**Kick-off memo: medium rubber-tracked robot chassis**

A regional water authority is tendering, for itself and its neighbours, for a battery-driven robot chassis on two rubber tracks. It will carry inspection instruments along dam banks, drained channels and flooded yards where crews should not walk. An operator follows on foot with a radio transmitter. We expect 200 a year under the framework.

What the tender asks:

- Payload: 80 kg of instruments on a flat, clear top of at least 700 x 350 mm.
- Size without payload: at most 1,200 mm long, 950 mm wide and 450 mm high, for site gates and the crew van.
- Empty mass: at most 170 kg. The van's ramp carries 250 kg, and the robot drives up it loaded.
- Supply: 48 V, to suit the buyers' chargers, with 2.2 kW of drive power in all.
- Speed: at least 1.2 m/s on the level.
- Endurance: two hours of level driving per charge, loaded.
- Loaded, it climbs a 25 degree bank for up to five minutes, gets over a 150 mm step, and turns on the spot on concrete (friction 0.7).
- Soft ground: mean ground pressure of at most 12 kPa, loaded.
- Clearance under the hull: at least 80 mm, standing loaded.
- Weather: rain, splashed mud and grit. Electrics closed to IP54.
- An emergency stop on the vehicle to ISO 13850, which stops the drives without relying on software.
- Depot staff replace tracks, bearings and other wearing parts with hand tools. Wearing parts should be standard items with more than one source wherever possible, because bids are scored on upkeep as well as price.

This is a middle-priced product: it must be sturdy and repairable, but it competes on price. Processes and suppliers are open.

---

**What the bank, the step and the ramp ask**

1. **Weight.** The budget is 135 kg, but the assemblies add up to an estimated 155 kg. I size everything for 155 + 80 = 235 kg, or 2,305 N. The shock case is twice that on one track, 4,610 N.
2. **Pull.** A 25 degree bank asks 2,305 x sin 25 = 974 N, plus about 190 N of rolling drag: 1,160 N. Turning on the spot asks 0.7 x 2,305 x 754 / (4 x 610) = 499 N a side, plus 95 N of drag: 594 N a side.

**Tracks that float and climb**

3. **A bought track, 150 mm wide.** With 754 mm on the ground, the mean pressure is 2,305 / (2 x 0.754 x 0.150) = 10.2 kPa. A 100 mm track would give 15 kPa and fail. Only 400 tracks a year are needed, so I take a stock belt of 38 links at 60 mm pitch.
4. **A raised front idler.** Its centre stands 208 mm up, so a 150 mm step meets the track below it. The same wheel at ground level would have its centre at 91 mm and butt against the step.
5. **Two sprung bogies a side** hold the run between drive wheel and road wheel. Sprung wheels on separate arms would need four shocks a side. Instead, two bell cranks squeeze one level shock, and each carries a rocker with two 70 mm wheels.
6. **Track tension through a spring.** The idler and road wheel share a carrier that slides on bronze shoes. A 95 N/mm spring, squeezed from 44 to 40 mm, pushes with 380 N, which is 190 N in each run. A jack screw sets the carrier.

**Getting power to a wheel that moves**

7. **Chain drive about the arm's pivot.** The drive wheel's axle is 104 mm up and behind the hull, whose floor is at 113 mm, so no straight shaft can reach it. A gear motor on the arm would need moving cables. Instead, the drive shaft runs through the arm's pivot, and the chain keeps its length as the wheel moves 10 mm down and 36 mm up.
8. **Motors along the hull.** Straight gear motors would lie end to end across it. Each side has 197 mm inside its doubler, and the motor alone is 200 mm long. A 15:1 worm gearbox turns each motor forward. It hangs on the drive shaft and is held by a rubber-bushed torque arm, so no welded face has to align it.
9. **Torque.** Each 1.1 kW motor gives 3.5 N m; x 15 x 0.8 = 42 N m at the shaft; x 21/16 = 55 N m at the wheel. At the cords' radius of 86 mm that is 641 N a side, or 1,280 N for both. The 6 N m peak gives 2,200 N.
10. **Speed.** 3,000 / 15 x 16/21 = 152 rpm, and nine teeth of 60 mm make 1.37 m/s.
11. **Structure.** Peak chain pull is 72 N m / 32.6 mm = 2.2 kN, about an eighth of an 08B chain's breaking load. When the arm's shock bottoms, it pushes with an estimated 8 kN and the wheel with 2.8 kN, together about 9 kN on the pivot tube. Over 95 mm, in a tube 58 mm outside and 42 mm inside, that is 62 MPa. The pin in the arm's ear takes 4 kN x 35.5 mm = 142 N m. At 16 mm it sees 370 MPa; a 12 mm pin would see 890 MPa, close to its yield, and a broken one can cost a track its drive and brake on a bank. The thick pin leaves no room for sleeves in the shock's eye, so rings of 18 x 1 mm tube beside the eye keep it clear of the track's lugs. Its end screws have 17.8 mm collars, as plain 14 mm heads would slip through its holes.

**A hull that keeps water out and lets radio through**

12. **Welded steel box.** 3 mm S235 takes the modules' overhang with local doublers and ribs. Bolted panels on a frame would add joints to seal. Lid and rear panel lie on 3 mm foam, squeezed to 2 mm on steel spacers.
13. **Laminate rear panel.** A closed steel box would screen the antennas, and a mast would snag. The two antennas lie flat behind a 4 mm phenolic panel.
14. **Lid as payload deck.** It is 2 mm S355 with three angle ribs, about 200 mm apart. One rib carrying the whole payload, spread along it, sees 785 N x 398 mm / 8 = 39 N m, about 140 MPa. Half the payload on the middle of a rib gives the same, and on a 40 mm foot between two ribs it bends the sheet to about 160 MPa. The rear rib runs above the leads over the electrics. A rim 20 mm lower would save 1.5 kg with that rib, but leave 387 mm of sheet without one. Instrument frames bolt down at the twelve rim screws, with longer screws.

**Electrics and cables**

15. A 48 V, 30 Ah lithium iron phosphate pack sits ahead of the motors. Drivers, contactor, fuses and control board share a 6 mm aluminium deck above them.
16. No cable leaves the hull or crosses a moving joint. Motor leads, 13 mm thick, rise through rubber grommets in 40 mm holes. Each kind of socket has its own size, against wrong plugging.
17. One stop-button contact opens the contactor's coil circuit, and the other the drivers' safe-torque-off inputs. Spring brakes then close. Releasing the button starts nothing.

**Making 200 a year**

- Hull, lid, covers and chain cases: laser-cut and bent sheet, welded where needed, powder-coated. This needs no tooling of its own.
- Frame, carrier, bogie and rocker plates: 5 mm S355, laser-cut, with bearing and pin seats machined afterwards, since a laser edge is no seat.
- Tapped rails: sawn bright bar. Most of those welded in are tapped after welding.
- Wheel discs, hubs and housings: turned 6061. Some 800 discs of each size a year do not repay a casting die.
- Pins, axles and frame spacers: turned steel. The shock and ear pins are 42CrMo4.
- Swing arm: two cheeks and two axle plates on a 40 mm square tube, welded in a jig that lines up the bored seats.
- Bought: tracks, motors, gearboxes, chains, sprockets, shocks, bearings, battery and electrics.

**Assembly and service**

1. Weld and coat the hull, lid, arms and cases.
2. Build wheel units, bogies, carriers and drive wheels on the bench.
3. Stack each frame from its inner plate outwards; add the inboard discs and the swing arm.
4. Screw the pivot tubes to the hull, slide the gear motors onto their shafts, and bolt the torque arms.
5. Bolt each module on from inside the hull.
6. Fit drive wheel and chain. Jack the carrier back, lay the track round the cog, push it onto the inboard discs, and add the outboard discs. Tension it, then fit cover and case.
7. Fit resistors, battery, deck, panel and lid.

A track change reverses step 6 as far as the track, with hand tools. The jack screw is reached through a window in the frame once the side cover is off.

**Check against the brief**

- Payload, 80 kg: met by calculation, for frames bolted to the rim and for instruments that stand still on the lid, with at most half the payload on one 40 mm foot. A shock of twice the load, or two such feet close together on one rib, brings it to about 280 MPa, above S235's 235: stronger ribs must be worked out before release.
- Clear top: met, 824 x 388 mm between screw heads.
- Size: met, 1,036 x 857 x 417 mm; 1,052 mm long with the carrier fully forward.
- Mass, 170 kg, and ramp, 250 kg: not shown yet. The 155 kg estimate, which is over my own 135 kg budget, makes 235 kg loaded; both margins are under a tenth. To be weighed before release.
- 48 V and 2.2 kW: met, with two 1.1 kW motors. The pack charges at 54.8 V; whether the buyers' chargers suit has still to be asked.
- Speed: met, 1.37 m/s at rated motor speed.
- Two hours: to be tested. 190 N x 1.2 m/s = 228 W, or some 360 W from the pack at an assumed 64% efficiency; 1,440 Wh then lasts about four hours.
- 25 degree bank: pull not shown, as 1,280 N against an estimated 1,160 N leaves little for chain losses and softer ground. If it falls short, sprockets of 15 and 22 teeth would give 1,430 N and 1.23 m/s with the same 50 links. The closed hull sheds this heat for only about a quarter of an hour by estimate, so five minutes is to be tested, as is grip on wet grass.
- 150 mm step: to be tested.
- Turn on the spot: met by calculation, 1,100 N a side at peak, for the seconds it takes, against 594 N.
- Ground pressure: met on soft ground, 10.2 kPa over the full track width, once the 15 mm tread has sunk in.
- Clearance: met, 107 mm empty under the sill screws' heads and about 97 mm loaded, by estimate.
- IP54: to be tested; no rating is claimed yet.
- Emergency stop: to be tested. Its two contacts cut the drives without software. The yellow background that ISO 13850 asks for is missing from the model and must be added.
- Hand tools: met for track and chain; missed for bearings and bushes, which are pressed in and need a puller or a press. A drawbolt set worked with spanners comes with the robots and adds to the price; it has still to be tried on every pressed seat.
- Standard wearing parts: met for chain and bearings. Track and shocks are bought, but a second source for them has still to be found. The bronze bushes, slide shoes, wheels and drive cog are our own; catalogue parts have yet to be sought.
- Price: not costed.

Weak spots: the ear screw passes the cover's lip with 1.6 mm to spare; and reaching the battery means taking off the lid with its payload. The first stays open: side play takes 0.4 mm, and if sheet and weld tolerances add up to more than the other 1.2 mm, the lip must be cut back. For the second, the mounting sheet that comes with the robot calls for four M8 lifting eyes on every instrument frame, so that a hoist takes the 80 kg. The buyers have not yet agreed to eyes or hoist.

The drawbolt set and the mounting sheet are not in the model that follows, and the set's trial holds up the release.

design.py (build123d, millimetres) builds the pieces and their assembly, and ends with product, the parts list, where each made piece names the folder of its shop programs. Its other words: bodies: what moves as one, the first standing still; joins: how the copies of a body hold; joints: a tree, each at 0 in the pose drawn; stops: copies that meet at the end of a range; loops: pins that close a linkage; couples: gears, screws, belts and cables; rolls: how it runs on the floor; springs: their two ends; cables: drawn only; order: each copy with the way it comes from, and how far; show: about six seconds of the product at work; along: threaded on before the wire is fixed; carries: the load of its use; yearly: how many are made in a year; spec: the ratings, loads, sizes and flows of such a product; drives: what moves each axis; tools: tool points with their payload. Part 1 of 3:

FILE: design.py
"""Medium rubber-tracked robot chassis: a welded hull between two sprung, chain-driven track modules."""
from functools import cache
from math import acos, atan2, cos, degrees, dist, hypot, pi, radians, sin, sqrt, tan

from build123d import *


# x runs forward, y to the left, z up. In a track module v runs outboard from the middle of the track.
LEFT, RIGHT = SIDES = (1, -1)
ON_BASE = (Align.CENTER, Align.CENTER, Align.MIN)
CLEAR = {3: 3.4, 4: 4.5, 5: 5.5, 6: 6.6, 8: 9.0, 10: 11.0}  # clearance holes, ISO 273
PITCH = {3: 0.5, 4: 0.7, 5: 0.8, 6: 1.0, 8: 1.25, 10: 1.5, 12: 1.75, 22: 1.0}
LEAD_IN = 0.5

# Hull, with its seams welded tight; sill, pivot tubes and mount posts are bedded in sealant
HULL_REAR, HULL_FRONT, HULL_HALF, HULL_FLOOR, HULL_TOP = -423, 429, 210, 113, 407  # the rim is high enough for the lid's ribs to run above the leads
GASKET_T, GASKET_GAP, SPACER_D = 3, 2, 12  # closed-cell foam under lid and panel, squeezed by a third; the screws pull down on steel spacers
LID_Z = HULL_TOP + GASKET_GAP
KNEE_Z, BOW_ANGLE = 304, 25
WALL, SKIN = 3, 2  # hull plate and cover sheet; each is bent at a radius of one thickness
INNER_HALF, INNER_FLOOR = HULL_HALF - WALL, HULL_FLOOR + WALL
BAR, RAIL_T, HEADER_H = 16, 8, 20  # tapped bars behind lid and panel
RIM_Y, POST_X = INNER_HALF - BAR / 2, HULL_REAR + BAR / 2
LID_HALF, LID_SKIRT = 215, 20
LID_SCREW_X = (-417, -206, 0, 206, 417)
LID_SCREWS = [(x, s * RIM_Y) for x in LID_SCREW_X for s in SIDES] + [(LID_SCREW_X[0], 0), (LID_SCREW_X[-1], 0)]
RIB_X, RIB_LEG, RIB_T, RIB_L = (-216, -20, 200), 20, 3, 370  # each ends beside a pair of lid screws
SILL_Z, HEADER_SCREW_Z, POST_SCREW_Z, EYE_Z, PANEL_SCREW_Y = INNER_FLOOR + BAR / 2, 398, 388, 204, 90
PANEL_SCREWS = [(s * y, z) for s in SIDES for y, z in ((RIM_Y, POST_SCREW_Z), (RIM_Y, SILL_Z), (PANEL_SCREW_Y, HEADER_SCREW_Z), (PANEL_SCREW_Y, SILL_Z))]
SILL_SCREW_Y = (-178, -100, 0, 100, 178)
PANEL_T = 4  # the panel is a laminate, which lets the radio through
PANEL_BACK = HULL_REAR - GASKET_GAP
PANEL_FACE = PANEL_BACK - PANEL_T
EYES, EYE_SHANK = [(s * RIM_Y, EYE_Z) for s in SIDES], 20
CONTROL_Z, METER_Y, POWER_Y, STOP_Y, SOCKET_Y = 328, -20, 45, 100, 160
METER_FACE, METER_CUTOUT, CUTOUT_R = (62, 33.5), (58.5, 28.5), 2
BUTTON_HOLE = 22.3  # IEC 60947-5-1 mounting hole
SOCKET_FLANGE, SOCKET_HOLES, SOCKET_HOLE = 31, 23, 20.5
PAD_T, PAD_R = 10, 20  # doublers inside the hull
MOUNT_RIB_X, MOUNT_RIB_W = 132, 50  # takes the track module's overhang to floor and rim

# Track, 150 x 60 x 38
TRACK_Y, TRACK_W, BAND_T, LINKS = 305, 150, 6, 38
TREAD_H, BAR_W, BAR_TOP, BAR_FOOT, BLOCK = 15, 8, 118, 144, 30
DIAMOND = [(-12, 31), (-9, 42), (6, 60), (11, 59), (10, 47), (-9, 30)]
DIAMOND_RIM, DIAMOND_DISH = 1.5, 2
LUG_H, LUG_FOOT, LUG_TIP, LUG_V, LUG_TAPER, LUG_LEAD = 25, 31, 10, (12, 40), 3, 16.5
GUTTER_V, GUTTER_DEPTH = (41, 49), 2  # runs round the inside, beside each row of lugs
CORD_DEPTH = BAND_T / 2  # the track keeps its pitch at the cords
FIRST_BAR = 50  # along the ground from under the drive wheel
RUN_Z = TREAD_H + BAND_T

# Wheel centres (x, z) and diameters
DRIVE_D = 166  # nine pitches of 60 at the cords; the rings beside it are 160
ROAD_D, IDLER_D, ROLLER_D, BOGIE_D = 126, 140, 100, 70
AXLE = (-495, RUN_Z + DRIVE_D / 2)
ROAD, IDLER, ROLLER = (259, RUN_Z + ROAD_D / 2), (345, 208), (-124, 305)
ARM_L, ARM_ANGLE = 200, 25


def turned(point, angle, about=(0, 0)):
    """A point given in a frame that is turned by angle and stands at about."""
    c, s = cos(radians(angle)), sin(radians(angle))
    return about[0] + point[0] * c - point[1] * s, about[1] + point[0] * s + point[1] * c


def circle_of(radius, count, first=0, about=(0, 0)):
    return [turned((radius, 0), first + 360 * k / count, about) for k in range(count)]


def corners(a, b):
    return [(i * a / 2, j * b / 2) for i in (-1, 1) for j in (-1, 1)]


PIVOT = turned((ARM_L, 0), ARM_ANGLE, AXLE)

# Module frame
PLATE, FRAME_V = 5, 32
FRAME_OUT = FRAME_V + PLATE
PIN_D, PIN_THREAD, BOGIE_THREAD, PIN_PLAY = 16, 22, 18, 0.1  # spacers and pivot pins, tapped M8
SPIGOT_D, SPIGOT_L = 11, PLATE - 0.5  # their ends stand in reamed holes, and so line up the two plates
COVER_SCREWS = [(-231, 149), (-231, 199), (126, 194), (85, 129)]
MOUNTS = [(150, 238), (113, 130), COVER_SCREWS[0]]  # where the module is bolted to the hull
TIES = [(218, 209), (20, 273)]
POST_D, POST_SPIGOT = 25, 14
POST_L = TRACK_Y - FRAME_OUT - HULL_HALF
FRAME_EDGE = [(-320, 154), (-240, 133), (-196, 133), (-180, 112), (-16, 112), (0, 133), (50, 133), (68, 117), (238, 117), (290, 176), (290, 186),
              (258, 186), (233, 220), (205, 228), (160, 238), (115, 255), (90, 271), (-100, 312), (-134, 305), (-114, 207), (-222, 215), (-314, 224)]  # behind the cover
FRAME_LOBES = [(MOUNTS[0], 17), ((127, 249), 12), ((87, 263), 13)]  # along its top edge
FRAME_WINDOWS = [[(-105, 287), (-94, 234), (-70, 222), (100, 222), (100, 241)], [(-195, 154), (-145, 154), (-145, 192), (-195, 192)],
                 [(-50, 158), (45, 158), (45, 200), (-50, 200)]]
SPANNER_WINDOW = [(66, 144), (119, 144), (119, 182), (111, 190), (66, 190)]  # to the jack screw's head and lock nut, with the cover off
PIVOT_BOSS_R, ROLLER_BOSS_R, CORNER_R = 36, 23, 4
SIGHT_HOLE, SIGHT_D = (209, 149), 6
FIXTURE_HOLES = [(-255, 175), (-98, 180)]  # the plate is screwed down here for milling

# Idler carrier: it slides in the frame on four greased bronze shoes
CLAMPS, SLOT_BACK, SLOT_AHEAD = [(224, 166), (163, 132)], 32, 38
SLOT_W = 10.5
SHOE, SHOE_BORE, SHOE_PLAY, TONGUE_PLAY = (24, 16, 10), 8.2, 0.3, 0.2
TONGUE_H = PLATE + 2 * SHOE_PLAY
SHOE_V = FRAME_OUT + SHOE_PLAY - SHOE[2]
CARRIER_V, CARRIER_R, CARRIER_THREAD = SHOE_V - PLATE, 28, 16
CARRIER_TAIL = [(151, 121), (232, 121), (262, 100), (305, 179), (213, 179), (190, 152), (151, 143)]  # behind the frame
CARRIER_HOLE_D, CARRIER_SMALL_HOLE, CARRIER_SLOT = 14, (268, 148), (267, 166, 27, 10)

# Track tensioner
# The jack screw sets the carrier (20 back, 13 ahead) through a die spring, which keeps 190 N in the track. The swing arm's travel
# makes the track's path 5 shorter to 13 longer; the carrier follows by half of that, between the spring guide and the stop nut.
RECOIL_BACK, RECOIL_AHEAD = 7, 3
RECOIL_D, RECOIL_BORE, RECOIL_FREE, RECOIL_L, RECOIL_WIRE, RECOIL_COILS, RECOIL_RATE = 25, 12.5, 44, 40, (5.4, 3.4), 7, 95  # ISO 10243
GUIDE_FLANGE_D, GUIDE_FLANGE_T = 26, 4
JACK_BAR = (25, 16)  # the section of jack post and spring bar
JACK, JACK_HEAD_X, JACK_L = (129.5, CLAMPS[0][1]), 97, 150
RECOIL_X = CLAMPS[0][0] - JACK_BAR[1] / 2 - RECOIL_L

# Idler, road wheel and return roller: two discs on a live axle in sealed 6002 bearings
BEARINGS = {"6002": (15, 20.4, 32, 9), "6003": (17, 22.8, 35, 10), "6005": (25, 32, 47, 12), "3201": (12, 18.4, 32, 15.9)}  # bore, inner ring, outside, width
SEAT_TIGHT = 0.02  # bearing seats are finished to 0.01 either way (N7), for bearings with C3 clearance
SEAT_FLOAT = 0.25  # a pair is pressed in, over both rings, until it meets the shaft's collar; each seat is so much deeper, and the nuts clamp the inner rings alone
HOUSING_BORE, HOUSING_TIGHT = 28, 0.03  # the housings are pressed into bored holes
ROLLER_HOUSING, CARRIER_HOUSING = (42, 37), (46, 40)  # body and spigots
ROLLER_SEAT_TIGHT = 0  # the frame plates are pressed on right over the roller's bearings and close their seats, so these are bored to size (JS7)
SPINDLE_COLLAR, SPINDLE_SEAT_V, SPINDLE_END_V = 19, 58, 77
DISC_BOSS_D, DISC_BACK_V, DISC_RIM_V, DISC_FACE_V, DISC_NUT_V, DISC_RECESS_D = 20, 43, 67, 72, 60, 30
DISHES = {IDLER_D: (25.5, 53, 5), ROAD_D: (25.5, 42, 5), ROLLER_D: (21.5, 28.5, 3)}  # inner and outer radius, depth

# Bogies
BOGIE_X, BOGIE_PIVOT, BOGIE_Z = -98, 26, 128  # the two arm pivots
BOGIE_REACH, BOGIE_LEVER, BOGIE_STOP_R = (90, -32), (46.5, 42), 46  # lever and stop
BOGIE_DROOP, BOGIE_BUMP = -3.5, 9  # from where it stands
BOGIE_ARM_V, ROCKER_V = 25, 18
BOGIE_ARM_EDGE = [(-22, -8), (0, -19), (25, -27), (68, -50), (77, -65), (90, -60), (105, -63), (109, -45), (102, -26), (57, 56), (35, 56), (-22, 10)]
ROCKER_HALF, ROCKER_DROP = 52, BOGIE_Z + BOGIE_REACH[1] - RUN_Z - BOGIE_D / 2
ROCKER_TOP_R, ROCKER_END_R, ROCKER_ARCH = 17, 8, 5
ROCKER_HOLES = [(33, -30, 9), (19, -22, 10), (0, -33.5, 8), (-19, -22, 10), (-33, -30, 9)]
ROCKER_STOP_R, ROCKER_STOP_D, ROCKER_TILT = 20, 10, 14
BUSH_D, BUSH_FLANGE_D, BUSH_FLANGE_T, BUSH_TIGHT = 20, 25, 1.6, 0.05  # the flanges leave 0.4 of side play each way
BOGIE_W, BOGIE_SHOULDER_D, CLIP_GROOVE = 20, 27, (33.7, 1.3)  # groove for DIN 472 32
BOGIE_SEAT = (-8.5, -8.5 + BEARINGS["3201"][3])  # a double-row angular contact bearing takes the 14 N m that the lugs put on a wheel in a skid turn
BOGIE_COLLAR_D, BOGIE_SPIGOT_D, BOGIE_AXLE_THREAD = 16, 8.5, 17.5
WAYS = (1, -1)  # front and rear bogie


def bogie(way, point=(0, 0)):
    """Where a point of the front (1) or rear (-1) bogie arm lies."""
    return BOGIE_X + way * (BOGIE_PIVOT + point[0]), BOGIE_Z + point[1]


def bogie_wheel(way, end):
    x, z = bogie(way, BOGIE_REACH)
    return x + end * ROCKER_HALF, z - ROCKER_DROP


# Shocks
SHOCK_L, SHOCK_STROKE, SHOCK_EYE_D, SHOCK_EYE_W, SHOCK_DROOP = 150, 20, 26, 24, 16
SHOCK_RATE, SHOCK_PRELOAD, SHOCK_SAG = 26, 45, 5  # the empty robot stands a quarter into the stroke, the laden one half
SHOCK_STANDING = SHOCK_L - SHOCK_SAG
SPRING_D, SPRING_WIRE, SPRING_COILS, SPRING_FROM, SPRING_TO = 42, 5.5, 7, 30, 124
SLEEVE_D, SLEEVE_PLAY = 22, 0.3
EAR_PIN_D, EAR_PIN_PLAY, EAR_SLEEVE_D, EAR_PLAY = 16, 0.25, 18, 0.8  # the pin goes through the welded fork, with room for its pull

# Swing arm
CHEEK_V, CHEEK_END, CHEEK_TOP, EAR, EAR_R = 39, 110, 43, (98, 30), 14
EAR_NECK, CHEEK_LOBE, CHEEK_LOBE_R = (36, 8), (32, 38), 10  # the neck's half width at the pivot and at the ear
CHEEK_FOOT, CHEEK_BOSS_R = 30, 47
EAR_AT = turned(EAR, ARM_ANGLE, PIVOT)
SHOCK_FOOT = turned((SHOCK_STANDING, 0), -SHOCK_DROOP, EAR_AT)
TUBE, TUBE_WALL, TUBE_R, TUBE_AT, TUBE_PLAY, TUBE_PROUD = 40, 3, 5, 84, 0.3, 4  # cross tube
FORK_V, FORK_T = (-62, 87), 6  # inner faces and thickness of the two axle plates
FORK_MID, FORK_HALF = sum(FORK_V) / 2, (FORK_V[1] - FORK_V[0]) / 2
FORK_TAIL, FORK_NOSE = [(-19, 16), (-19, -22), (60, -22)], [(130, -42), (155, -18), (155, 18), (130, 42), (92, 42), (72, 28)]  # the nose along the arm
FORK_SLITS, FORK_SLIT = [(26, 17.5), (59, 17.5)], (23, 4.5)  # along the arm
FORK_HOLE, FORK_HOLE_D, FORK_SLOT_W, FORK_SLOT_AHEAD = (40, 22), 10, 12.5, 6
TAB_X, TAB_W, TAB_H, ADJUSTER_H, ADJUSTER_L = 52, 26, 16, 7, 50
ARM_BUSH_D, ARM_BUSH_FLANGE_D = 64, 74
GUARD_V, GUARD_PLAY = 63, 3  # closes the back of the chain case


def ear_angle(shock_length):
    a, b = hypot(*EAR), dist(PIVOT, SHOCK_FOOT)
    return degrees(acos((a * a + b * b - shock_length**2) / (2 * a * b)))


ARM_DROOP, ARM_BUMP = (ear_angle(SHOCK_STANDING) - ear_angle(length) for length in (SHOCK_L, SHOCK_L - SHOCK_STROKE))

# Chain drive, ISO 606 08B
CHAIN_P, CHAIN_LINKS, CHAIN_V, ROLLER_PIN_D, CHAIN_GAP, LINK_H, LINK_T = 12.7, 50, 76, 8.5, 7.8, 11.8, 1.5
CHAIN_PIN = (4.45, 17)
SMALL_TEETH, LARGE_TEETH, TOOTH_W, SPROCKET_L, SPROCKET_HUB_D = 16, 21, 7.2, 28, 50
SPROCKET_V = CHAIN_V + TOOTH_W / 2 - SPROCKET_L
KEY_W, KEY_H, KEY_SEAT, KEY_TIGHT, SPROCKET_KEY_L, GEAR_KEY_L = 8, 7, 4, 0.03, 22, 63  # DIN 6885 A, in P9 keyways

# Pivot tube and drive shaft
JOURNAL_D, PIVOT_BORE, PIVOT_FLANGE_D, PIVOT_FLANGE_T, PIVOT_SPIGOT_L = 58, 42, 104, 8, 6
PILOT_D, PILOT_PLAY, PIVOT_BOLTS = 70, 0.05, circle_of(42.5, 6)
SHAFT_D, SHAFT_COLLAR_D, SHAFT_RING_L, SHAFT_GROOVE = 25, 30, 3, (23.9, 1.3)  # groove for DIN 471 25
PIVOT_L = TRACK_Y + SPROCKET_V - SHAFT_RING_L - HULL_HALF
SHAFT_IN, SHAFT_OUT = 87, TRACK_Y + SPROCKET_V + SPROCKET_L - 1  # y of its ends
END_WASHER_D, END_WASHER_T, SHAFT_STUD = 34, 4, 22  # an M12 lock nut clamps the keyed sprocket

# Drive wheel
COG_TEETH, RING_SCREW_R, COG_V, RING_D, RING_BORE = 9, 71, 55, 160, 118
COG_RIB_V = BOGIE_W / 2  # a rib between the two rows of gaps runs in the lane between the lugs, and guides the track to 2 either way
COG_CORE_V, COG_GAP_R, COG_GAP_AT, COG_FLANK = 24, 10.5, 65.5, 23
COG_SCREWS, COG_SCREW_R, COG_THREAD, RING_THREAD, SINK_D = 10, 41, 15, 14, 11.4
HUB_D, HUB_FLANGE_D, HUB_FLANGE_T, HUB_NOSE_D, HUB_BORE = 66, 98, 8, 44, 30
HUB_SCREWS, HUB_SCREW_R = 6, 28
AXLE_SLEEVE_L, AXLE_SLEEVE_D, AXLE_COLLAR_D, AXLE_BLOCK_D, AXLE_BLOCK_L, AXLE_STUD = 8, 22, 21, 26, 8, 29
HUB_V = (FORK_V[0] + AXLE_SLEEVE_L, FORK_V[1] - AXLE_SLEEVE_L)

# Covers
COVER_V, COVER_LIP = 57, 9  # the ear screw swings past the lip with room for the arm's side play
COVER_FOOT = [(-305, 150), (-305, 107), (-230, 102), (-121, 102), (-103, 77), (-72, 77), (-54, 102), (240, 102)]
COVER_TOPS = [((227, 256), (-50, 305)), ((-189, 276), (-281, 241))]
COVER_BITES = [(IDLER, 127), ((-122, 308), 72), (PIVOT, 61), (ROAD, 101.5)]
CASE_R, CASE_V, CASE_FACE_V = 57, 69, 120
CASE_SCREWS = [(-55, 0), (-135, 0), (-95, 32.5), (-95, -32.5)]  # along and across the arm, from its pivot

# Gear motor: NMRV 050 worm gearbox 15:1 and 80 mm servo motor
# It hangs on the drive shaft, and only a rubber-bushed torque arm ties it to the hull, so no welded face has to line it up
GEAR_W, GEAR_OFFSET, GEAR_FLANGE_X, GEAR_FLANGE_T, GEAR_RATIO, GEAR_THREAD = 87, 50, 80, 12, 15, 14
GEAR_HALF, GEAR_TOP, GEAR_SLEEVE_L = 60, 84, 92
GEAR_SPIGOT_D, GEAR_BOLT_R = 70, 42.5  # output face of an NMRV 050: spigot 70 h8, four M8 on 85
GEAR_BOLTS = circle_of(GEAR_BOLT_R, 4, 45)
TORQUE_L, TORQUE_ANGLE, TORQUE_T, TORQUE_BUSH = 100, 135, 4, (30, 16)
TORQUE_AT = turned((TORQUE_L, 0), TORQUE_ANGLE)
GEAR_Y = INNER_HALF - PAD_T - TORQUE_BUSH[1] - GEAR_W / 2
MOTOR_W, MOTOR_L, MOTOR_PILOT, MOTOR_BOLT_R, MOTOR_SHAFT, MOTOR_FLANGE_T = 80, 200, 70, 45, 19, 10
MOTOR_PLUGS, MOTOR_PLUG_H = (112, 140), 16  # power with brake, and encoder with thermistor, from the flange
MOTOR_TORQUE, MOTOR_PEAK, MOTOR_RPM, GEAR_EFFICIENCY = 3.5, 6.0, 3000, 0.8  # the driver limits the peak to what the gearbox bears
DRIVE_PAD_EDGE = [(-56, -56), (102, -56), (102, -22), (40, 56), (-56, 88), (-88, 88), (-88, 50)]

# Battery and electrics
BATTERY_X, BATTERY = 130, (300, 200, 170)
HANDLE, HANDLE_BAR, HANDLE_Y = (140, 48), 12, 38
MAT_T, BATTERY_PLAY, BATTERY_STOP_L, BATTERY_STOP_X = 3, 1.5, 60, 90
BATTERY_Z = INNER_FLOOR + MAT_T
FLOOR_RAIL, FLOOR_RAIL_X = (30, 400, 10), BATTERY[0] / 2 + 17
STRAP_W, STRAP_Y, STRAP_TOE = 30, 70, 12
FOAM, FOAM_SQUEEZE, FOAM_X = (40, 30, 6), 1.8, 124  # the straps squeeze the pads by 30%
ANTENNA, ANTENNAS = (45, 12, 1), [(-90, 0), (-150, 90)]  # y and angle, on the back of the rear panel
LEDGE_W, LEDGE_T = 40, 6
DECK_X, DECK_Z, DECK = -205, 290, (290, 378, 6)
DECK_TOP = DECK_Z + DECK[2]
DECK_SCREWS = corners(260, 354)
GROMMETS, GROMMET_HOLE = [(92, s * 30) for s in SIDES], 40
DRIVER, DRIVER_FEET, DRIVERS = (150, 90, 35), corners(140, 60), [(-45, s * 128) for s in SIDES]
FUSE_BOX, FUSE_BOX_FEET, FUSE_BOX_AT = (70, 90, 25), [(0, -39), (0, 39)], (95, -125)
CONTACTOR, CONTACTOR_FEET, CONTACTOR_AT = (60, 80, 36), [(0, -34), (0, 34)], (95, 125)
CONVERTER, CONVERTER_FEET, CONVERTER_AT = (56, 84, 26), [(0, -36), (0, 36)], (20, 0)
RECEIVER, RECEIVER_FEET, RECEIVER_AT = (50, 22, 14), [(-20, 0), (20, 0)], (-105, -67)
RESISTOR, RESISTOR_FEET, RESISTORS = (165, 60, 30), [(-76, 0), (76, 0)], [(-165, s * 38) for s in SIDES]  # on the floor, which takes their heat
RESISTOR_STUDS = [turned(foot, 0, at) for at in RESISTORS for foot in RESISTOR_FEET]
FOOT_T = 4
BOARD, BOARD_HOLES, BOARD_AT, BOARD_LIFT = (120, 100, 1.6), corners(110, 90), (-75, 0), 10
BOARD_PLUGS = {"supply": (52, 10), "stop": (-53, -26), "contactor": (-52, -5), "precharge": (-42, 41), "left bus": (25, 43), "right bus": (25, -43), "receiver": (-20, -43)}


# Shapes that several pieces share
def stepped(*steps):
    """The half section of a round piece from (diameter, z from, z to) steps, with a lead-in on each outside corner."""
    line = [(0, steps[0][1])]
    for k, (d, a, b) in enumerate(steps):
        line += [(d / 2 - LEAD_IN, a), (d / 2, a + LEAD_IN)] if k == 0 or steps[k - 1][0] < d - 2 * LEAD_IN else [(d / 2, a)]
        line += [(d / 2, b - LEAD_IN), (d / 2 - LEAD_IN, b)] if k == len(steps) - 1 or steps[k + 1][0] < d - 2 * LEAD_IN else [(d / 2, b)]
    return outline(line + [(0, steps[-1][2])], plane=Plane.XZ)


def bored(d, mouth, floor):
    """The half section of a bore from its mouth, which has a lead-in, to its floor."""
    lead = LEAD_IN if floor > mouth else -LEAD_IN
    return outline([(0, mouth), (d / 2 + LEAD_IN, mouth), (d / 2, mouth + lead), (d / 2, floor), (0, floor)], plane=Plane.XZ)


def outline(points, radius=0, plane=Plane.XY):
    """A closed outline with rounded corners."""
    area = sum(a[0] * b[1] - a[1] * b[0] for a, b in zip(points, points[1:] + points[:1]))
    with BuildSketch(plane) as sketch:
        Polygon(*(points if area > 0 else points[::-1]), align=None)
        if radius:
            fillet(sketch.vertices(), radius)
    return sketch.sketch


def drilled(d, at, way, depth):
    """A hole of full diameter to depth, from the point at along way."""
    return Solid.make_cylinder(d / 2, depth, Plane(at, z_dir=way))


def curved_slot(radius, start, end, width):
    """The track of a pin that swings about the origin."""
    with BuildSketch() as sketch:
        SlotArc(Edge.make_circle(radius, start_angle=start, end_angle=end), width)
    return sketch.sketch


def lip(a, b, height):
    """A flange of cover sheet, bent down from the edge a to b of a face that lies left of it, with its outside at z = 0."""
    along = (Vector(b) - Vector(a)).normalized()
    with BuildSketch(Plane(a, x_dir=(along.Y, -along.X, 0), z_dir=-along)) as section:
        with Locations((0, -2 * SKIN)):
            Circle(2 * SKIN)
            Circle(SKIN, mode=Mode.SUBTRACT)
            Rectangle(2 * SKIN, 2 * SKIN, align=Align.MIN, mode=Mode.INTERSECT)
            with Locations((SKIN, 0)):
                Rectangle(SKIN, height - 2 * SKIN, align=(Align.MIN, Align.MAX))
    return Solid.extrude(section.sketch.face(), along * dist(a, b))


def folded(middle, thickness):
    """The section of a strip that is bent along these points of its mid-plane."""
    with BuildSketch(Plane.XZ) as section:
        with BuildLine():
            FilletPolyline(*middle, radius=1.5 * thickness)
        trace(line_width=thickness)
    return section.sketch


def wrap(wheels):
    """For a belt that runs anticlockwise round (centre, radius) wheels: at each, the angles at which it arrives and leaves, and the straight after it."""
    pairs = list(zip(wheels, wheels[1:] + wheels[:1]))
    leave = [degrees(atan2(b[1] - a[1], b[0] - a[0]) - acos((r - q) / dist(a, b))) for (a, r), (b, q) in pairs]
    return [(leave[k - 1], leave[k - 1] + (leave[k] - leave[k - 1]) % 360, sqrt(dist(a, b) ** 2 - (r - q) ** 2)) for k, ((a, r), (b, q)) in enumerate(pairs)]


def on_belt(wheels, share, teeth=None):
    """The point and outward angle at this share of a belt's length, from where it leaves the first wheel. A chain lies on teeth in chords."""
    legs = wrap(wheels)
    arcs = [(b - a) / 360 * (teeth[k] * CHAIN_P if teeth else 2 * pi * wheels[k][1]) for k, (a, b, _) in enumerate(legs)]
    run = (share % 1) * (sum(arcs) + sum(leg[2] for leg in legs))
    for k, (_, leave, straight) in enumerate(legs):
        if run <= straight:
            return turned((wheels[k][1], run), leave, wheels[k][0]), leave
        n, run = (k + 1) % len(legs), run - straight
        if run <= arcs[n] or n == 0:
            angle = legs[n][0] + (legs[n][1] - legs[n][0]) * run / arcs[n]
            return turned((wheels[n][1], 0), angle, wheels[n][0]), angle
        run -= arcs[n]


def belt_face(wheels):
    """All that lies inside a belt."""
    legs = wrap(wheels)
    with BuildSketch() as sketch:
        with BuildLine():
            for (centre, r), (a, b, straight) in zip(wheels, legs):
                CenterArc(centre, r, a, b - a)
                Line(turned((r, 0), b, centre), turned((r, straight), b, centre))
        make_face()
    return sketch.sketch


# Hull
BOW_FOOT = HULL_FRONT - (KNEE_Z - HULL_FLOOR) * tan(radians(BOW_ANGLE))
BELLY_LINE = [(HULL_REAR, HULL_FLOOR + WALL / 2), (BOW_FOOT - WALL / 2 * tan(radians(45 - BOW_ANGLE / 2)), HULL_FLOOR + WALL / 2),
              (HULL_FRONT - WALL / 2, KNEE_Z + WALL / 2 * tan(radians(BOW_ANGLE / 2))), (HULL_FRONT - WALL / 2, HULL_TOP)]


def make_belly():
    with BuildPart() as part:
        extrude(folded(BELLY_LINE, WALL), amount=INNER_HALF, both=True)
        for y in SILL_SCREW_Y:
            add(drilled(CLEAR[6], (POST_X, y, HULL_FLOOR), (0, 0, 1), WALL), mode=Mode.SUBTRACT)
        for x, y in RESISTOR_STUDS:
            add(drilled(4, (x, y, HULL_FLOOR), (0, 0, 1), WALL), mode=Mode.SUBTRACT)
    return part.part


def make_hull_side():
    with BuildPart() as part:
        with BuildSketch() as sketch:
            Polygon((HULL_REAR, HULL_FLOOR), (BOW_FOOT, HULL_FLOOR), (HULL_FRONT, KNEE_Z), (HULL_FRONT, HULL_TOP), (HULL_REAR, HULL_TOP), align=None)
            fillet([v for v in sketch.vertices() if v.X > 0 and v.Y < HULL_TOP - 1], 2 * WALL)
        extrude(amount=WALL)
        with Locations(PIVOT):
            Hole(PILOT_D / 2 + 0.3)
            with Locations(*PIVOT_BOLTS):
                Hole(CLEAR[8] / 2)
        with Locations(*MOUNTS):
            Hole(POST_SPIGOT / 2 + 0.15)
    return part.part


def make_drive_pad():
    with BuildPart() as part:
        extrude(outline(DRIVE_PAD_EDGE, 2 * CORNER_R), amount=PAD_T)
        Hole(PILOT_D / 2)
        with Locations(*PIVOT_BOLTS):
            Hole(8 / 2)
        with Locations(TORQUE_AT):
            Hole(10 / 2)
        with Locations(Vector(MOUNTS[2]) - Vector(PIVOT)):
            Hole(CLEAR[8] / 2)
    return part.part


MOUNT_PAD_TOP = MOUNTS[0][1] + PAD_R


def make_mount_pad():
    (x1, _), (x0, _) = MOUNTS[:2]
    with BuildPart() as part:
        extrude(outline([(x0 - PAD_R, INNER_FLOOR), (x1, INNER_FLOOR), (x1 + PAD_R, MOUNT_PAD_TOP), (x0, MOUNT_PAD_TOP)], 2 * CORNER_R), amount=PAD_T)
        with Locations(*MOUNTS[:2]):
            Hole(CLEAR[8] / 2)
    return part.part


def make_mount_rib():
    """Its x runs inboard from the wall. It stands on the floor, steps over the mount pad and ends under the rim rail."""
    step, top = MOUNT_PAD_TOP + 0.5, HULL_TOP - RAIL_T
    with BuildPart() as part:
        extrude(outline([(PAD_T, INNER_FLOOR), (MOUNT_RIB_W, INNER_FLOOR), (MOUNT_RIB_W, step), (BAR, top), (0, top), (0, step), (PAD_T, step)]), amount=PLATE)
    return part.part


def tapped_bar(low, high, holes):
    """A sawn bar between two corners, with (thread, mouth, way, depth) holes."""
    with BuildPart() as part:
        with Locations(low):
            Box(*(b - a for a, b in zip(low, high)), align=Align.MIN)
        for hole in holes:
            add(drilled(*hole), mode=Mode.SUBTRACT)
    return part.part


UP, DOWN, AHEAD, ASTERN = (0, 0, 1), (0, 0, -1), (1, 0, 0), (-1, 0, 0)
OPENING = INNER_HALF - BAR
RIM_RAIL_HOLES = [(6, (x, 0, 0), DOWN, RAIL_T) for x in LID_SCREW_X[1:]]
FRONT_RAIL_HOLES = [(6, (LID_SCREW_X[-1], 0, 0), DOWN, RAIL_T)]
POST_HOLES = [(6, (LID_SCREW_X[0] - POST_X, 0, HULL_TOP), DOWN, 10)] + [(d, (-BAR / 2, 0, z), AHEAD, BAR) for d, z in ((6, POST_SCREW_Z), (8, EYE_Z), (6, SILL_Z))]
HEADER_HOLES = [(6, (LID_SCREW_X[0] - POST_X, 0, 0), DOWN, HEADER_H)] + [(6, (-BAR / 2, s * PANEL_SCREW_Y, HEADER_SCREW_Z - HULL_TOP), AHEAD, BAR) for s in SIDES]
SILL_HOLES = [(6, (0, y, -BAR / 2), UP, BAR) for y in SILL_SCREW_Y] + [(6, (-BAR / 2, s * PANEL_SCREW_Y, 0), AHEAD, BAR) for s in SIDES]
FLOOR_RAIL_HOLES = [(6, (0, s * STRAP_Y, FLOOR_RAIL[2]), DOWN, FLOOR_RAIL[2]) for s in SIDES]
LEDGE_HOLES = [(6, (x, y - INNER_HALF, 0), DOWN, LEDGE_T) for x, y in DECK_SCREWS if y > 0]
JACK_POST_HOLES = [(8, (0, 0, s * FRAME_V), (0, 0, -s), CARRIER_THREAD) for s in SIDES] + [(8, (-JACK_BAR[0] / 2, 0, 0), AHEAD, JACK_BAR[0])]
SPRING_BAR_HOLES = [(8, (0, 0, s * CARRIER_V), (0, 0, -s), CARRIER_THREAD) for s in SIDES]
SPRING_BAR_BORE = (CLEAR[8], (-JACK_BAR[1] / 2, 0, 0), AHEAD, JACK_BAR[1])


def make_rim_rail():
    return tapped_bar((HULL_REAR + BAR, -BAR / 2, -RAIL_T), (HULL_FRONT - WALL, BAR / 2, 0), RIM_RAIL_HOLES)


def make_front_rail():
    return tapped_bar((HULL_FRONT - WALL - BAR, -OPENING, -RAIL_T), (HULL_FRONT - WALL, OPENING, 0), FRONT_RAIL_HOLES)


def make_rear_post():
    return tapped_bar((-BAR / 2, -BAR / 2, INNER_FLOOR), (BAR / 2, BAR / 2, HULL_TOP), POST_HOLES)


def make_header():
    return tapped_bar((-BAR / 2, -OPENING, -HEADER_H), (BAR / 2, OPENING, 0), HEADER_HOLES)


def make_sill():
    return tapped_bar((-BAR / 2, 0.5 - OPENING, -BAR / 2), (BAR / 2, OPENING - 0.5, BAR / 2), SILL_HOLES)


def make_floor_rail():
    w, length, t = FLOOR_RAIL
    return tapped_bar((-w / 2, -length / 2, 0), (w / 2, length / 2, t), FLOOR_RAIL_HOLES)


def make_ledge():
    return tapped_bar((-DECK[0] / 2, -LEDGE_W, -LEDGE_T), (DECK[0] / 2, 0, 0), LEDGE_HOLES)


LID_FLAT = LID_HALF - 2 * SKIN
LID_EDGES = [((PANEL_FACE, -LID_FLAT), (HULL_FRONT, -LID_FLAT)), ((HULL_FRONT, LID_FLAT), (PANEL_FACE, LID_FLAT))]


def lid_face():
    with BuildSketch() as sketch:
        Polygon(*LID_EDGES[0], *LID_EDGES[1], align=None)
        with Locations(*LID_SCREWS):
            Circle(CLEAR[6] / 2, mode=Mode.SUBTRACT)
    return sketch.sketch


def make_lid():
    with BuildPart() as part:
        extrude(lid_face(), amount=-SKIN)
        for a, b in LID_EDGES:
            add(lip(a, b, LID_SKIRT))
    return part.part


def gasket(outside, inside, screws):
    """A frame between two pairs of corners, with a hole for the spacer at each screw."""
    with BuildPart() as part:
        with BuildSketch():
            for (low, high), mode in ((outside, Mode.ADD), (inside, Mode.SUBTRACT)):
                with Locations(low):
                    Rectangle(high[0] - low[0], high[1] - low[1], align=Align.MIN, mode=mode)
        extrude(amount=GASKET_T)
        with Locations(*screws):
            Hole(SPACER_D / 2)
    return part.part


def make_lid_gasket():
    """It reaches back over the top of the panel and its gasket."""
    return gasket([(PANEL_FACE, -HULL_HALF), (HULL_FRONT, HULL_HALF)], [(HULL_REAR + BAR, -OPENING), (HULL_FRONT - WALL - BAR, OPENING)], LID_SCREWS)


def make_panel_gasket():
    return gasket([(-HULL_HALF, HULL_FLOOR), (HULL_HALF, HULL_TOP)], [(-OPENING, INNER_FLOOR + BAR), (OPENING, HULL_TOP - HEADER_H)], PANEL_SCREWS + EYES)


def make_gasket_spacer():
    with BuildPart() as part:
        Cylinder(SPACER_D / 2, GASKET_GAP, align=ON_BASE)
        Hole(8.5 / 2)
    return part.part


def angle_bar(length):
    with BuildPart() as part:
        with BuildSketch():
            Rectangle(RIB_LEG, RIB_T, align=Align.MIN)
            Rectangle(RIB_T, RIB_LEG, align=Align.MIN)
        extrude(amount=length / 2, both=True)
    return part.part


def make_lid_rib():
    return angle_bar(RIB_L)


def make_battery_stop():
    return angle_bar(BATTERY_STOP_L)


def make_rear_panel():
    """Its x is the robot's y, and its y the robot's z."""
    with BuildPart() as part:
        with BuildSketch():
            with Locations((0, (HULL_FLOOR + HULL_TOP) / 2)):
                RectangleRounded(2 * HULL_HALF, HULL_TOP - HULL_FLOOR, CUTOUT_R)
            with Locations((METER_Y, CONTROL_Z)):
                RectangleRounded(*METER_CUTOUT, CUTOUT_R, mode=Mode.SUBTRACT)
        extrude(amount=PANEL_T)
        with Locations(*PANEL_SCREWS):
            Hole(CLEAR[6] / 2)
        with Locations(*EYES):
            Hole(CLEAR[8] / 2)
        with Locations((POWER_Y, CONTROL_Z), (STOP_Y, CONTROL_Z)):
            Hole(BUTTON_HOLE / 2)
        with Locations((SOCKET_Y, CONTROL_Z)):
            Hole(SOCKET_HOLE / 2)
            with Locations(*corners(SOCKET_HOLES, SOCKET_HOLES)):
                Hole(CLEAR[3] / 2)
    return part.part


DECK_UNITS = [(at, DRIVER_FEET) for at in DRIVERS] + [(FUSE_BOX_AT, FUSE_BOX_FEET), (CONTACTOR_AT, CONTACTOR_FEET), (CONVERTER_AT, CONVERTER_FEET), (RECEIVER_AT, RECEIVER_FEET)]
UNIT_SCREWS = [turned(foot, 0, at) for at, feet in DECK_UNITS for foot in feet]
BOARD_POSTS = [turned(hole, 0, BOARD_AT) for hole in BOARD_HOLES]


def make_deck():
    with BuildPart() as part:
        with BuildSketch():
            RectangleRounded(*DECK[:2], 2 * CORNER_R)
        extrude(amount=DECK[2])
        for d, spots in ((CLEAR[6], DECK_SCREWS), (GROMMET_HOLE, GROMMETS), (4, UNIT_SCREWS), (3, BOARD_POSTS)):
            with Locations(*spots):
                Hole(d / 2)
    return part.part


STRAP_LEG, STRAP_RISE = BATTERY[0] / 2 + BATTERY_PLAY + SKIN / 2, MAT_T + BATTERY[2] + FOAM[2] - FOAM_SQUEEZE - FLOOR_RAIL[2]
STRAP_HALF = [(STRAP_LEG, STRAP_RISE + SKIN / 2), (STRAP_LEG, SKIN / 2), (FLOOR_RAIL_X + STRAP_TOE, SKIN / 2)]
STRAP_LINE = [(-x, z) for x, z in STRAP_HALF[::-1]] + STRAP_HALF


def make_battery_strap():
    with BuildPart() as part:
        extrude(folded(STRAP_LINE, SKIN), amount=STRAP_W / 2, both=True)
        with Locations((-FLOOR_RAIL_X, 0), (FLOOR_RAIL_X, 0)):
            Hole(CLEAR[6] / 2)
    return part.part


def make_battery_mat():
    with BuildPart() as part:
        with BuildSketch():
            RectangleRounded(BATTERY[0] - 20, BATTERY[1] - 10, 10)
        extrude(amount=MAT_T)
    return part.part


def make_strap_pad():
    with BuildPart() as part:
        with BuildSketch():
            RectangleRounded(*FOAM[:2], CORNER_R)
        extrude(amount=FOAM[2])
    return part.part


def make_control_board():
    with BuildPart() as part:
        with BuildSketch():
            Rectangle(*BOARD[:2])
        extrude(amount=BOARD[2])
        with Locations(*BOARD_HOLES):
            Hole(3.2 / 2)
    return part.part


# Module frame
BOGIE_PINS = [bogie(way, (x, 0)) for x in (0, BOGIE_STOP_R) for way in WAYS]
FRAME_PINS = MOUNTS + COVER_SCREWS[1:3] + TIES + [SHOCK_FOOT] + BOGIE_PINS


SLOTS, SLOT_L = [(x + (SLOT_AHEAD - SLOT_BACK) / 2, z) for x, z in CLAMPS], SLOT_AHEAD + SLOT_BACK + SLOT_W


def make_frame_plate():
    with BuildPart() as part:
        with BuildSketch():
            add(outline(FRAME_EDGE, CORNER_R))
            for centre, r in [(PIVOT, PIVOT_BOSS_R), (ROLLER, ROLLER_BOSS_R)] + FRAME_LOBES:
                with Locations(centre):
                    Circle(r)
            for window in FRAME_WINDOWS + [SPANNER_WINDOW]:
                add(outline(window, CORNER_R), mode=Mode.SUBTRACT)
            with Locations(*SLOTS):
                SlotOverall(SLOT_L, SLOT_W, mode=Mode.SUBTRACT)
        extrude(amount=PLATE)
        for d, spots in ((SPIGOT_D, FRAME_PINS), (8.5, [JACK, COVER_SCREWS[3], *FIXTURE_HOLES]), (JOURNAL_D + 0.3, [PIVOT]), (ROLLER_HOUSING[1], [ROLLER]), (SIGHT_D, [SIGHT_HOLE])):
            with Locations(*spots):
                Hole(d / 2)
    return part.part


def make_carrier_plate():
    middle = (Vector(ROAD) + Vector(IDLER)) / 2
    with BuildPart() as part:
        with BuildSketch():
            add(outline(CARRIER_TAIL, 2 * CORNER_R))
            SlotCenterPoint(middle, IDLER, 2 * CARRIER_R)
            with Locations(CARRIER_SLOT[:2]):
                SlotCenterToCenter(*CARRIER_SLOT[2:], mode=Mode.SUBTRACT)
        extrude(amount=PLATE)
        for d, spots in ((CARRIER_HOUSING[1], [ROAD, IDLER]), (8.5, CLAMPS + [CARRIER_SMALL_HOLE]), (CARRIER_HOLE_D, [middle])):
            with Locations(*spots):
                Hole(d / 2)
    return part.part


def tapped_pin(d, half, thread, depth, spigot=0):
    """A pin with a screw in each end; it may have a spigot for each plate."""
    end = half + (SPIGOT_L if spigot else 0)
    steps = [(spigot - PIN_PLAY, -end, -half), (d, -half, half), (spigot - PIN_PLAY, half, end)] if spigot else [(d, -half, half)]
    with BuildPart() as part:
        revolve(stepped(*steps), Axis.Z)
        for s in SIDES:
            add(drilled(thread, (0, 0, s * end), (0, 0, -s), depth), mode=Mode.SUBTRACT)
    return part.part


def make_frame_pin():
    return tapped_pin(PIN_D - PIN_PLAY, FRAME_V, 8, PIN_THREAD, SPIGOT_D)


def make_shock_pin():
    return make_frame_pin()


def make_carrier_pin():
    return tapped_pin(PIN_D - PIN_PLAY, CARRIER_V, 8, CARRIER_THREAD)


def make_bogie_pin():
    return tapped_pin(PIN_D - PIN_PLAY, BOGIE_ARM_V, 8, BOGIE_THREAD, SPIGOT_D)


def make_ear_pin():
    return tapped_pin(EAR_PIN_D - EAR_PIN_PLAY, CHEEK_V + PLATE, 8, BOGIE_THREAD)


def make_rocker_stop():
    return tapped_pin(ROCKER_STOP_D, BOGIE_ARM_V, 6, BOGIE_THREAD)


def make_jack_post():
    long, short = JACK_BAR
    return tapped_bar((-long / 2, -short / 2, -FRAME_V), (long / 2, short / 2, FRAME_V), JACK_POST_HOLES)


def make_spring_bar():
    long, short = JACK_BAR
    return tapped_bar((-short / 2, -long / 2, -CARRIER_V), (short / 2, long / 2, CARRIER_V), SPRING_BAR_HOLES + [SPRING_BAR_BORE])


def make_spring_guide():
    """The spring bar meets its stem at the end of the recoil."""
    with BuildPart() as part:
        revolve(stepped((GUIDE_FLANGE_D, -GUIDE_FLANGE_T, 0), (RECOIL_BORE - 0.5, 0, RECOIL_L - RECOIL_BACK)), Axis.Z)
        Hole(8.2 / 2)
    return part.part


def make_slide_shoe():
    """Its flange lies between carrier and frame, its tongue in the frame's slot; the bolt's washer clamps the tongue and clears the frame."""
    length, width, height = SHOE
    with BuildPart() as part:
        Box(length, width, height - TONGUE_H, align=ON_BASE)
        Box(length, SLOT_W - TONGUE_PLAY, height, align=ON_BASE)
        Hole(SHOE_BORE / 2)
    return part.part


def ring(d, bore, length):
    with BuildPart() as part:
        revolve(stepped((d, 0, length)), Axis.Z)
        Hole(bore / 2)
    return part.part


def shock_sleeve(half):
    """Keeps a shock's eye in the middle of its pin."""
    return ring(SLEEVE_D, PIN_D + 0.2, half - SHOCK_EYE_W / 2 - SLEEVE_PLAY)


def make_frame_sleeve():
    return shock_sleeve(FRAME_V)


def make_bogie_sleeve():
    return shock_sleeve(BOGIE_ARM_V)


def make_ear_sleeve():
    """A ring of sawn tube beside the shock's eye, slim enough for the track's lugs to pass over it."""
    with BuildPart() as part:
        Cylinder(EAR_SLEEVE_D / 2, CHEEK_V - EAR_PLAY - SHOCK_EYE_W / 2, align=ON_BASE)
        Hole(EAR_PIN_D / 2)
    return part.part


def make_mount_post():
    with BuildPart() as part:
        revolve(stepped((POST_SPIGOT, 0.5 - WALL, 0), (POST_D, 0, POST_L)), Axis.Z)
        Hole(8.5 / 2)
    return part.part


# Idler, road wheel and return roller
def housing(half, d, hole, tight):
    """Stands between two plates, with a spigot pressed into each and a 6002 bearing in each end."""
    _, _, outside, width = BEARINGS["6002"]
    with BuildPart() as part:
        revolve(stepped((hole + HOUSING_TIGHT, -FRAME_OUT, -half), (d, -half, half), (hole + HOUSING_TIGHT, half, FRAME_OUT)), Axis.Z)
        Hole(HOUSING_BORE / 2)
        for s in SIDES:
            revolve(bored(outside - tight, s * FRAME_OUT, s * (FRAME_OUT - width - SEAT_FLOAT)), Axis.Z, mode=Mode.SUBTRACT)
    return part.part


def make_roller_housing():
    return housing(FRAME_V, *ROLLER_HOUSING, ROLLER_SEAT_TIGHT)


def make_carrier_housing():
    return housing(CARRIER_V, *CARRIER_HOUSING, SEAT_TIGHT)


def make_spindle():
    bore, _, _, width = BEARINGS["6002"]
    collar, seat, end = FRAME_OUT - width, SPINDLE_SEAT_V, SPINDLE_END_V
    with BuildPart() as part:
        revolve(stepped((10, -end, -seat), (bore, -seat, -collar), (SPINDLE_COLLAR, -collar, collar), (bore, collar, seat), (10, seat, end)), Axis.Z)
    return part.part

def dish(d, face, way):
    """The half section of the round-cornered groove in a wheel's face."""
    inner, outer, depth = DISHES[d]
    with BuildSketch(Plane.XZ) as section:
        with Locations(((inner + outer) / 2, face + way * depth)):
            RectangleRounded(outer - inner, 4 * depth, depth)
    return section.sketch


def disc_blank(d):
    r, bore, crown = d / 2, BEARINGS["6002"][0] / 2 + 0.025, DISHES[d][1]
    with BuildPart() as part:
        revolve(outline([(0, FRAME_OUT), (DISC_BOSS_D / 2, FRAME_OUT), (DISC_BOSS_D / 2, DISC_BACK_V), (r - 2, DISC_BACK_V), (r, DISC_BACK_V + 2),
                         (r, DISC_RIM_V), (crown, DISC_FACE_V), (0, DISC_FACE_V)], plane=Plane.XZ), Axis.Z)
        revolve(bored(2 * bore, FRAME_OUT, DISC_FACE_V), Axis.Z, mode=Mode.SUBTRACT)
        revolve(bored(DISC_RECESS_D, DISC_FACE_V, DISC_NUT_V), Axis.Z, mode=Mode.SUBTRACT)
    return part.part


def wheel_disc(d):
    with BuildPart() as part:
        add(disc_blank(d))
        revolve(dish(d, DISC_FACE_V, 1), Axis.Z, mode=Mode.SUBTRACT)
        if d > ROLLER_D:
            revolve(dish(d, DISC_BACK_V, -1), Axis.Z, mode=Mode.SUBTRACT)
    return part.part


def make_idler_disc():
    return wheel_disc(IDLER_D)


def make_road_disc():
    return wheel_disc(ROAD_D)


def make_roller_disc():
    return wheel_disc(ROLLER_D)


# Bogies
ROCKER_STOP = (BOGIE_REACH[0], BOGIE_REACH[1] - ROCKER_STOP_R)
ROCKER_ENDS = [(s * ROCKER_HALF, -ROCKER_DROP) for s in (-1, 1)]
SLOT_PLAY = 0.6


def stop_slot(radius, start, end, pin):
    """A curved slot with play at its sides, whose ends stop the pin at these angles."""
    short = degrees(SLOT_PLAY / 2 / radius)
    return curved_slot(radius, start + short, end - short, pin + SLOT_PLAY)


def make_bogie_arm():
    with BuildPart() as part:
        with BuildSketch():
            add(outline(BOGIE_ARM_EDGE, 1.5 * CORNER_R))
            add(stop_slot(BOGIE_STOP_R, -BOGIE_BUMP, -BOGIE_DROOP, PIN_D), mode=Mode.SUBTRACT)
        extrude(amount=PLATE)
        for d, spots in ((BUSH_D, [(0, 0)]), (SPIGOT_D, [BOGIE_REACH, BOGIE_LEVER]), (CLEAR[6], [ROCKER_STOP])):
            with Locations(*spots):
                Hole(d / 2)
    return part.part


def make_rocker_plate():
    foot = -ROCKER_DROP - ROCKER_END_R
    with BuildPart() as part:
        with BuildSketch():
            add(belt_face([(end, ROCKER_END_R) for end in ROCKER_ENDS] + [((0, 0), ROCKER_TOP_R)]))
            add(outline([(3 - ROCKER_HALF, foot - 1), (ROCKER_HALF - 3, foot - 1), (ROCKER_HALF - 14, foot + ROCKER_ARCH), (14 - ROCKER_HALF, foot + ROCKER_ARCH)]), mode=Mode.SUBTRACT)
            add(stop_slot(ROCKER_STOP_R, -90 - ROCKER_TILT, -90 + ROCKER_TILT, ROCKER_STOP_D), mode=Mode.SUBTRACT)
        extrude(amount=PLATE)
        Hole(BUSH_D / 2)
        with Locations(*ROCKER_ENDS):
            Hole(BOGIE_SPIGOT_D / 2)
        for x, y, d in ROCKER_HOLES:
            with Locations((x, y)):
                Hole(d / 2)
    return part.part


def flanged_bush(bore, d, flange_d):
    with BuildPart() as part:
        revolve(stepped((d, -PLATE, 0), (flange_d, 0, BUSH_FLANGE_T)), Axis.Z)
        revolve(bored(bore, -PLATE, BUSH_FLANGE_T), Axis.Z, mode=Mode.SUBTRACT)
    return part.part


def make_bogie_bush():
    """Its bore closes to the pin's size as it is pressed in."""
    return flanged_bush(PIN_D + BUSH_TIGHT, BUSH_D + BUSH_TIGHT, BUSH_FLANGE_D)


def make_bogie_wheel():
    with BuildPart() as part:
        Cylinder(BOGIE_D / 2, BOGIE_W)
        chamfer(part.edges().filter_by(GeomType.CIRCLE), 1)
        Hole(BOGIE_SHOULDER_D / 2)
        revolve(bored(BEARINGS["3201"][2] - SEAT_TIGHT, BOGIE_W / 2, BOGIE_SEAT[0]), Axis.Z, mode=Mode.SUBTRACT)
        add(drilled(CLIP_GROOVE[0], (0, 0, BOGIE_SEAT[1]), UP, CLIP_GROOVE[1]), mode=Mode.SUBTRACT)
    return part.part


def make_bogie_axle():
    spigot, seat, end = BOGIE_SPIGOT_D - PIN_PLAY, ROCKER_V - 0.3, ROCKER_V + SPIGOT_L
    with BuildPart() as part:
        revolve(stepped((spigot, -end, -ROCKER_V), (BOGIE_COLLAR_D, -ROCKER_V, BOGIE_SEAT[0]), (BEARINGS["3201"][0], BOGIE_SEAT[0], seat), (spigot, seat, end)), Axis.Z)
        for s in SIDES:
            add(drilled(6, (0, 0, s * end), (0, 0, -s), BOGIE_AXLE_THREAD), mode=Mode.SUBTRACT)
    return part.part


def make_bogie_collar():
    return ring(BOGIE_COLLAR_D, BEARINGS["3201"][0] + 0.2, ROCKER_V - BOGIE_SEAT[1])


# Swing arm
def make_arm_cheek():
    """Its x runs along the arm, toward the front."""
    with BuildPart() as part:
        with BuildSketch():
            add(outline([(-CHEEK_END, -CHEEK_FOOT), (0, 1 - CHEEK_BOSS_R), (0, CHEEK_BOSS_R - 1), (-CHEEK_END, CHEEK_TOP)], CORNER_R))
            add(belt_face([((0, 0), EAR_NECK[0]), (EAR, EAR_NECK[1])]))
            for centre, r in (((0, 0), CHEEK_BOSS_R), (EAR, EAR_R), (CHEEK_LOBE, CHEEK_LOBE_R)):
                with Locations(centre):
                    Circle(r)
            with Locations((-TUBE_AT, 0)):
                RectangleRounded(TUBE + TUBE_PLAY, TUBE + TUBE_PLAY, TUBE_R, mode=Mode.SUBTRACT)
        extrude(amount=PLATE)
        Hole(ARM_BUSH_D / 2)
        with Locations(EAR):
            Hole(EAR_PIN_D / 2)
    return part.part


FORK_TAPS = [turned((ARM_L + x, y), ARM_ANGLE) for x, y in CASE_SCREWS]


def make_axle_plate():
    with BuildPart() as part:
        with BuildSketch():
            add(outline(FORK_TAIL + [turned(p, ARM_ANGLE) for p in FORK_NOSE], CORNER_R))
            SlotCenterPoint((FORK_TAIL[0][0], 0), (FORK_SLOT_AHEAD, 0), FORK_SLOT_W, mode=Mode.SUBTRACT)
            with Locations(turned((ARM_L - TUBE_AT, 0), ARM_ANGLE)):
                RectangleRounded(TUBE + TUBE_PLAY, TUBE + TUBE_PLAY, TUBE_R, rotation=ARM_ANGLE, mode=Mode.SUBTRACT)
            with Locations(*[turned(p, ARM_ANGLE) for p in FORK_SLITS]):
                SlotOverall(*FORK_SLIT, rotation=ARM_ANGLE, mode=Mode.SUBTRACT)
        extrude(amount=FORK_T)
        with Locations(FORK_HOLE):
            Hole(FORK_HOLE_D / 2)
        with Locations(*FORK_TAPS):
            Hole(6 / 2)
    return part.part


def make_chain_guard():
    """Its x runs along the arm. The drive wheel's hub comes in through the open slot."""
    axle = (-ARM_L, 0)
    with BuildPart() as part:
        with BuildSketch():
            SlotCenterPoint((-ARM_L / 2, 0), axle, 2 * CASE_R)
            SlotCenterPoint(turned((-CASE_R, 0), -ARM_ANGLE, axle), turned((FORK_SLOT_AHEAD, 0), -ARM_ANGLE, axle), HUB_D + 2 * GUARD_PLAY, mode=Mode.SUBTRACT)
            with Locations((-TUBE_AT, 0)):
                RectangleRounded(TUBE + TUBE_PLAY, TUBE + TUBE_PLAY, TUBE_R, mode=Mode.SUBTRACT)
        extrude(amount=SKIN)
        Hole(SPROCKET_HUB_D / 2 + GUARD_PLAY)
    return part.part


TUBE_HALF = FORK_HALF + FORK_T + TUBE_PROUD


def make_arm_tube():
    with BuildPart() as part:
        with BuildSketch():
            RectangleRounded(TUBE, TUBE, TUBE_R)
            RectangleRounded(TUBE - 2 * TUBE_WALL, TUBE - 2 * TUBE_WALL, TUBE_R - TUBE_WALL, mode=Mode.SUBTRACT)
        extrude(amount=TUBE_HALF, both=True)
    return part.part


def make_adjuster_tab():
    with BuildPart() as part:
        with BuildSketch() as sketch:
            Rectangle(TAB_W, TAB_H, align=(Align.CENTER, Align.MIN))
            fillet(sketch.vertices().group_by(Axis.Y)[-1], CORNER_R)
        extrude(amount=FORK_T)
        with Locations((0, ADJUSTER_H)):
            Hole(6 / 2)
    return part.part


def make_arm_bush():
    """It runs greased on the hard-anodised pivot tube, at 13 MPa under the chain's peak pull, and is the piece that wears."""
    return flanged_bush(JOURNAL_D + 0.25, ARM_BUSH_D + BUSH_TIGHT, ARM_BUSH_FLANGE_D)


def make_pivot_tube():
    _, _, outside, width = BEARINGS["6005"]
    with BuildPart() as part:
        revolve(stepped((PILOT_D - PILOT_PLAY, -PIVOT_SPIGOT_L, 0), (PIVOT_FLANGE_D, 0, PIVOT_FLANGE_T), (JOURNAL_D, PIVOT_FLANGE_T, PIVOT_L)), Axis.Z)
        Hole(PIVOT_BORE / 2)
        revolve(bored(outside - SEAT_TIGHT, -PIVOT_SPIGOT_L, width + SEAT_FLOAT - PIVOT_SPIGOT_L), Axis.Z, mode=Mode.SUBTRACT)
        revolve(bored(outside - SEAT_TIGHT, PIVOT_L, PIVOT_L - width - SEAT_FLOAT), Axis.Z, mode=Mode.SUBTRACT)
        with Locations(*PIVOT_BOLTS):
            Hole(CLEAR[8] / 2)
    return part.part


SHAFT_CLIP_Y = HULL_HALF - PIVOT_SPIGOT_L
SHAFT_COLLAR = (SHAFT_CLIP_Y + BEARINGS["6005"][3], HULL_HALF + PIVOT_L - BEARINGS["6005"][3])
SHAFT_GROOVES = [SHAFT_CLIP_Y, GEAR_Y + GEAR_SLEEVE_L / 2 + SHAFT_GROOVE[1], GEAR_Y - GEAR_SLEEVE_L / 2]  # their outboard flanks: at the bearing, and at both ends of the hollow shaft
KEYS = [(GEAR_Y, GEAR_KEY_L), (TRACK_Y + SPROCKET_V + SPROCKET_L / 2 - 1, SPROCKET_KEY_L)]


def make_drive_shaft():
    """Its z is the distance from the robot's middle."""
    with BuildPart() as part:
        revolve(stepped((SHAFT_D, SHAFT_IN, SHAFT_COLLAR[0]), (SHAFT_COLLAR_D, *SHAFT_COLLAR), (SHAFT_D, SHAFT_COLLAR[1], SHAFT_OUT),
                        (12, SHAFT_OUT, SHAFT_OUT + SHAFT_STUD)), Axis.Z)
        with BuildSketch(*[Plane.XY.offset(y) for y in SHAFT_GROOVES]):
            Circle(SHAFT_D)
            Circle(SHAFT_GROOVE[0] / 2, mode=Mode.SUBTRACT)
        extrude(amount=-SHAFT_GROOVE[1], mode=Mode.SUBTRACT)
        for y, length in KEYS:
            with BuildSketch(Plane((SHAFT_D / 2 - KEY_SEAT, 0, y), x_dir=UP, z_dir=AHEAD)):
                SlotOverall(length, KEY_W - KEY_TIGHT)
            extrude(amount=KEY_SEAT, mode=Mode.SUBTRACT)
    return part.part


def make_shaft_ring():
    return ring(BEARINGS["6005"][1] - 1, SHAFT_D + 0.2, SHAFT_RING_L)


def make_end_washer():
    return ring(END_WASHER_D, 12.5, END_WASHER_T)


# Drive wheel
HUB_FLANGE = (-COG_CORE_V - HUB_FLANGE_T, -COG_CORE_V)
HUB_SHOULDER, HUB_THREAD = CHAIN_V - TOOTH_W / 2, 12
HUB_TAIL_D = HUB_NOSE_D + 6
